We keep losing data-centre and office fit-out jobs because we have no wire mesh cable tray of our own. I'd like a straight 3 m section, 200 mm clear inside, about 100,000 a year. Electricians lay power and data cable in from above, drop it out wherever they need to, and make bends on site with ordinary hand croppers. It should hold 180 data cables of 6 mm without filling more than half of the clear section. It also has to carry 80 kg of cable per section on brackets 1 m apart, or 40 kg at 1.5 m, to IEC 61537, sagging no more than a hundredth of the span. One person fits it off a ladder, so keep it under 5.5 kg. I don't want cut ends where hands or cables go.

It has to work with the hardware that contractors already stock: brackets and clamps for 50 x 100 mm mesh, M6 splice bolts and 41.3 mm strut. Some hang it from a single M10 rod up the middle. Others use trapezes with 260 mm clear between the rods and 75 mm of height. It goes into damp plant rooms and covered car parks (class C3) and should last twenty years there. It also gets earthed, so I want under 5 milliohms a metre, with clamps that bond without scraping.

Aim for about 9 euros a section to make. We're a general metalwork firm with presses, lasers, folding, machining, tube and wire forming, and arc and resistance welding. We can buy in tooling for a product line. Outside we have moulders, a powder coater, a galvaniser with a long bath, and a plater whose bath stops at 1.5 m.

The designer's answer:

**What the tray has to carry**

80 kg is 785 N a section. I design for 980 N at 1 m and 490 N at 1.5 m, so a run that is a quarter overfilled still stays elastic. The larger span moment comes at 1.5 m: 490 N over 3 m is 163 N/m, and 163 x 1.5² / 8 = 46 N·m on a simple span.

The bought hardware settles the grid. Floor wires sit 50 mm apart and cross wires about 100 mm apart. The M10 rod needs the centre line free, so the floor wires go at 25 and 75 mm each side. That makes four, with a 46 mm gap in the middle. An odd set would block the rod, and with five the outer wires at 100 mm would land in the corner bends.

**Which wires go inside**

I make each cross wire a U and put every lengthwise wire outside it. A cable being pulled then slides over round wires lying across its path, which hold it 3.8 mm off the lengthwise wires at each crossing. The floor wires also form one flat plane for the strut.

Each wall is a girder without diagonals. The floor wires are one chord and the wires along the top edge are the other. I want equal steel in both, so four floor wires call for two wires along each top edge. A single 6 mm rail would do a similar job, but it has 2.25 times the section of a 4 mm wire for the fitter to crop, and it adds a stock size. With pairs, all ten lengthwise wires are one part: 4 mm, 3000 mm long. The tenth and ninth are one wall wire a side, at 34 mm height, where an earth clamp can grip.

Along their length the chords are lightly loaded. Their centres are 52 mm apart, so 46 N·m gives 880 N, or 220 N a wire and 18 MPa. A 4 mm wire held every 99.6 mm buckles at about 2,600 N.

The racking of the rectangles is what hurts. I estimate 2.3 N·m in the worst leg at 980 N on 1 m spans. In 4 mm wire that is 366 MPa, over the 355 MPa yield of S355. In 4.5 mm wire it is 257 MPa, so the cross wires go up half a millimetre and the lengthwise wires stay at 4. Using 5 mm for everything would be simpler to stock, but it weighs 6.3 kg before any zinc. Using 4.5 mm throughout would just pass at 5.4 kg with zinc, but it adds 0.8 kg of steel to every section, which works against the 9 euros. Hard-drawn wire would be stronger, but I need to curl this wire tightly, so I order soft, aluminium-killed S355.

**Hiding 62 cut ends**

Every cross wire has two cut ends at the top of the tray. A plastic strip would cover them, but that is 600 km of strip a year against a 9 euro target. Welding the ends under a top wire leaves the guard depending on each weld and its burr.

I hook the leg outward over the edge pair instead. Curling inward would narrow the mouth from 200 to 179 mm and put the cut end among the cables. The crown turns 210 degrees and a 10 mm tail closes beneath the pair. It passes 0.2 mm from the lower wire and, with its end rounded, stops 1.0 mm from the leg. The end points down and in towards the wall, and the edge wires stay trapped even if a weld lets go.

The hook has a 3 mm inside radius. On the 5.25 mm centre line the outer skin stretches 2.25 / 5.25 = 43%, which is as far as I will take this wire cold. Over the hooks the tray is 230 mm wide and 64 mm high.

**Weld it flat, then shape it**

The year's output is 31 million welds, so the order of work matters. If the U's were hooked first, a 4 mm edge wire could not pass the 1.0 mm mouth and would have to be threaded endwise through 31 hooks. The finished hook would also block the electrode.

So the mesh is welded as a flat mat with straight wires and room for electrodes on both faces. Each stroke makes ten welds, and the two edge wires share an electrode. All the lengthwise wires lie on one face of the mat. The edges are then curled over that face and the walls folded up away from it, with 4.75 mm inside the corners. This needs a multi-head mesh welder and a 3 m folder with curling tools, whose cost per section isn't worked out yet.

The wires sink 0.7 mm into each other at each weld. The lengthwise wires run 5.5 mm past the end cross wires' centres, which leaves 3.25 mm of wire beyond the cross wire. Two butted sections then have 6.5 mm between their end cross wires, enough for an M6 bolt. With 31 cross wires in 3000 mm, the pitch comes out at 99.63 mm.

**Twenty years in a car park**

Stainless wire at roughly 3 euros a kilo would cost 13 euros before any work. Powder coat would insulate the earth clamps. Pre-galvanised wire loses its zinc at 310 welds and has bare cut ends. Electroplate of about 12 microns lasts under six years at the top C3 rate of 2.1 microns a year, and the plater can't take 3 m anyway.

I dip the finished tray in zinc to 55 microns: 55 / 2.1 = 26 years. The edge pair has a 0.5 mm gap so that pickle drains and zinc runs through.

**Order of assembly**

1. Straighten and shear both wires: ten at 3000 mm and 31 at 358.9 mm. Round all their ends to a 1 mm radius here, since no tool reaches a tail end once the hook is closed.
2. Lay the ten lengthwise wires in the welder's tracks. Feed in a cross wire, weld it and advance one pitch, 31 times.
3. Curl both edges and close the tails, then fold up the walls.
4. Gauge width, twist and hook radius, and shear-test sample welds.
5. Degrease, pickle, dip and bundle.

Apart from the galvaniser's dip, wire is the only thing bought in for the tray. Brackets, splices and earth clamps are sold separately.

**Check against the brief**

- **Cable room:** met. Clear section is 200 x 56.2 mm, and 180 cables fill 45%.
- **Load and sag:** to be tested. At my higher loads I estimate 4.7 mm of sag at 1 m (10 allowed) and 6.1 mm at 1.5 m (15 allowed), with collapse more than three times away against the standard's 1.7.
- **Mass:** met. 4.35 kg of steel and 0.21 kg of zinc make 4.56 kg.
- **Envelope:** met, 230 x 64 mm in 260 x 75 mm.
- **Length, mesh, strut, splice bolt and centre rod:** met by the sizes above.
- **Stock brackets and clamps:** not shown. Their jaws must be checked against the 4 and 4.5 mm wires and the hooks.
- **Laying in and dropping out:** met. The top is open 200 mm wide, and the floor openings are 46 x 95.1 mm.
- **Hand croppers:** to be tested, above all on the edge pairs, where the 0.5 mm gap is too narrow for a jaw. No single wire is thicker than 4.5 mm.
- **Cut ends:** met for cables along both edges. For hands it is to be tested there, since the tail ends face mostly down and fingers that lift the tray by its hooks pass under them. Missed at the ends of each section. There the lengthwise wires stick out 3.25 mm, where the fitter's hands can meet them, and a cable bent down over the open end of a run can touch them. All 82 wire ends in a section, these 20 and the 62 on the hook tails, are rounded over to a 1 mm radius, since square ones can cut a fitter, and no tray should be released with a square one. The rounding blunts these 20 but leaves them in reach, and that step has to be priced into the 9 euros. The miss stays open: the section needs end guards, which aren't in the model yet, or the buyer must be asked whether rounded ends will do. Ends cropped on site are sharp again and need filing or covering.
- **Life:** met by the zinc sum on open wire, to be tested inside the hooks, where the tail passes only 0.2 mm from the lower wire. Site-cropped ends are bare and need zinc paint.
- **Earthing:** met. Ten wires give 126 mm² and about 1.2 milliohms a metre, and zinc bonds without scraping.
- **Cost:** not costed. Wire, welding, forming, dip and tooling must be priced before release. Plain steel, two wire sizes, one lengthwise part and no edge strip all serve it.

Some weak spots remain open. The hook is at its strain limit, starts right at the upper edge weld and is then dipped hot, so dipped samples must be sectioned for cracks. Any crack calls for a wider curl or an anneal before the dip. The welds see the highest stress, an estimated 291 MPa, and only if they fuse over their whole seat. Curling and folding a welded mat has to be proved on first samples. A bracket narrower than the 41.3 mm strut belongs under a cross wire. The full 490 N on one lone 1.5 m span would yield the wire locally, so that lies outside the rating.

design.py (build123d, millimetres) builds the pieces and their assembly, and ends with product, the parts list, where each made piece names the folder of its shop programs. Its other words: bodies: what moves as one, the first standing still; joins: how the copies of a body hold; order: each copy with the way it comes from, and how far; stands: false if it is held, hung or bolted down; mounted: what a wall, door or bench holds; set: formed after fitting; carries: the load of its use; yearly: how many are made in a year; spec: the ratings, loads, sizes and flows of such a product; tools: tool points with their payload.

FILE: design.py
"""Welded wire mesh cable tray with hooked safety edges, 200 wide and 3 m long."""
from math import copysign

from build123d import *


LINE_WIRE = 4
CROSS_WIRE = 4.5  # the legs carry the walls' shear: a size up, since the stock is S355 and not hard-drawn wire
WIDTH = 200  # clear between the legs
HEIGHT = 64  # underside to the top of the hooks
LENGTH = 3000  # overall
CROSS_COUNT = 31
FLOOR_PITCH = 50
FLOOR_COUNT = 4
WALL_Z = 34
CORNER_R = 7  # on the centre line
HOOK_R = 5.25  # on the centre line, R3 inside: the tightest cold curl that this wire bears
TAIL_ANGLE = 30  # closed under the edge wires
TAIL = 10
END_R = 1  # on every wire end, since a square one can cut a fitter
OVERHANG = 5.5  # past the end cross wires' centres: land for the welds, and an M6 splice bolt between butted trays
EDGE_GAP = 0.5  # pickle drains and zinc runs between the paired edge wires
SET_DOWN = 0.7  # the wires sink into each other at each weld
FLASH = 4.4  # across the collar of metal that each weld squeezes out
ZINC_UM = 55  # hot-dip, since 3 m is too long for the electroplating bath
SPAN = 1000  # between the building's brackets at the full load
LOAD = 980  # newtons of cable, spread evenly over the tray

CROSS_PITCH = (LENGTH - 2 * OVERHANG) / (CROSS_COUNT - 1)
EDGE_PITCH = LINE_WIRE + EDGE_GAP
TOUCHING = (LINE_WIRE + CROSS_WIRE) / 2  # between the axes of two wires that touch
CROSSING = TOUCHING - SET_DOWN  # and of two that are welded
FLOOR_Z = LINE_WIRE / 2
BASE_Z = FLOOR_Z + CROSSING
LEG_X = (WIDTH + CROSS_WIRE) / 2
SIDE_X = LEG_X + CROSSING
UPPER_EDGE_Z = HEIGHT - CROSS_WIRE / 2 - HOOK_R
LOWER_EDGE_Z = UPPER_EDGE_Z - EDGE_PITCH
CROWN_X = LEG_X + HOOK_R

# The lengthwise wires, as (x, z): the floor, then each wall with its pair of edge wires.
FLOOR_PLACES = [((i - (FLOOR_COUNT - 1) / 2) * FLOOR_PITCH, FLOOR_Z) for i in range(FLOOR_COUNT)]
SIDE_PLACES = [(x, z) for x in (-SIDE_X, SIDE_X) for z in (WALL_Z, UPPER_EDGE_Z, LOWER_EDGE_Z)]
LINE_PLACES = FLOOR_PLACES + SIDE_PLACES
WELD_PLACES = [(x, 0, z + CROSSING / 2) for x, z in FLOOR_PLACES] + [(x - copysign(CROSSING / 2, x), 0, z) for x, z in SIDE_PLACES]


def cross_wire_path():
    """A U whose legs hook outward: the crown turns over the edge wires, and the tail shuts them in."""
    with BuildLine(Plane.XZ) as path:
        FilletPolyline((-LEG_X, UPPER_EDGE_Z), (-LEG_X, BASE_Z), (LEG_X, BASE_Z), (LEG_X, UPPER_EDGE_Z), radius=CORNER_R)
        crown = CenterArc((CROWN_X, UPPER_EDGE_Z), HOOK_R, 180, -180 - TAIL_ANGLE)
        tail = Line(crown @ 1, crown @ 1 + (crown % 1) * TAIL)
        mirror([crown, tail], about=Plane.YZ)
    return path.wire()


def make_cross_wire():
    """The cross wire as welded, hooked and folded."""
    path = cross_wire_path()
    with BuildPart() as wire:
        with BuildSketch(Plane(path @ 0, z_dir=path % 0)):
            Circle(CROSS_WIRE / 2)
        sweep(path=path)
        # The cut ends are the only flat faces so far
        fillet([edge for face in wire.faces().filter_by(GeomType.PLANE) for edge in face.edges()], END_R)
        # The flash and seats that welding forges; the cross wire takes the whole set-down
        with Locations(WELD_PLACES):
            Sphere(FLASH / 2)
        with BuildSketch(Plane.XZ):
            with Locations(LINE_PLACES):
                Circle(LINE_WIRE / 2)
        extrude(amount=CROSS_WIRE, both=True, mode=Mode.SUBTRACT)
    return wire.part


def make_line_wire():
    """The straight lengthwise wire of floor, walls and edges."""
    with BuildPart() as wire:
        with BuildSketch(Plane.XZ):
            Circle(LINE_WIRE / 2)
        extrude(amount=LENGTH / 2, both=True)
        fillet([edge for face in wire.faces().filter_by(GeomType.PLANE) for edge in face.edges()], END_R)
    return wire.part


if __name__ == "__main__":
    cross_wire, line_wire = make_cross_wire(), make_line_wire()
    assembly = Compound(children=[
        *[Pos(0, i * CROSS_PITCH, 0) * cross_wire for i in range(CROSS_COUNT)],  # Cross wire
        *[Pos(x, LENGTH / 2 - OVERHANG, z) * line_wire for x, z in LINE_PLACES],  # Line wire
    ])

cross_wires = [f"Cross wire-{i + 1}" for i in range(CROSS_COUNT)]
line_wires = [f"Line wire-{i + 1}" for i in range(len(LINE_PLACES))]
floor_wires, side_wires = line_wires[:FLOOR_COUNT], line_wires[FLOOR_COUNT:]

product = {
    "name": "Wire mesh cable tray",
    "yearly": 100000,
    # Aluminium-killed wire, not hard-drawn: the hooks are curled cold and then dipped.
    "pieces": {
        "Cross wire": {"folder": "cross_wire", "material": "structural steel S355", "finish": "zinc steel", "set": True},
        "Line wire": {"folder": "line_wire", "material": "structural steel S355", "finish": "zinc steel"},
    },
    "bodies": {"tray": cross_wires + line_wires},
    # A resistance weld at every crossing.
    "joins": [[cross, line, "weld"] for cross in cross_wires for line in line_wires],
    # Straight cross wires are fed in from the side and welded to a flat mat, a row a stroke; it is then hooked, folded and dipped.
    "order": [
        {"put": line_wires},
        {"put": cross_wires, "path": [[0, 0, 10], [2 * WIDTH, 0, 0]]},
    ],
    "carries": [{"on": cross_wires, "newtons": LOAD}],
    "stands": False,
    "mounted": cross_wires[::round(SPAN / CROSS_PITCH)],  # those that lie over the brackets; the tray spans between them
    "spec": {
        "size": [None, LENGTH, HEIGHT],
        "grams": 4560,  # with the zinc
        # For the whole tray, on 41.3 strut or brackets as wide.
        "safe_loads": [{"span": SPAN, "newtons": LOAD}, {"span": 1500, "newtons": 490}],
        # Brackets, splices and earth clamps, sold separately, fit the usual 50 x 100 mesh; IEC 61537 fixes no sizes.
        "mates": [
            *[[wire, "mesh tray bracket seat"] for wire in floor_wires],
            [cross_wires[0], "mesh tray splice"],
            [cross_wires[-1], "mesh tray splice"],
            [side_wires[0], "mesh tray earth bond"],
        ],
        "swap": {"pull": [0, 0, 1], "grip": side_wires[1], "live": False, "tools": True},
    },
}
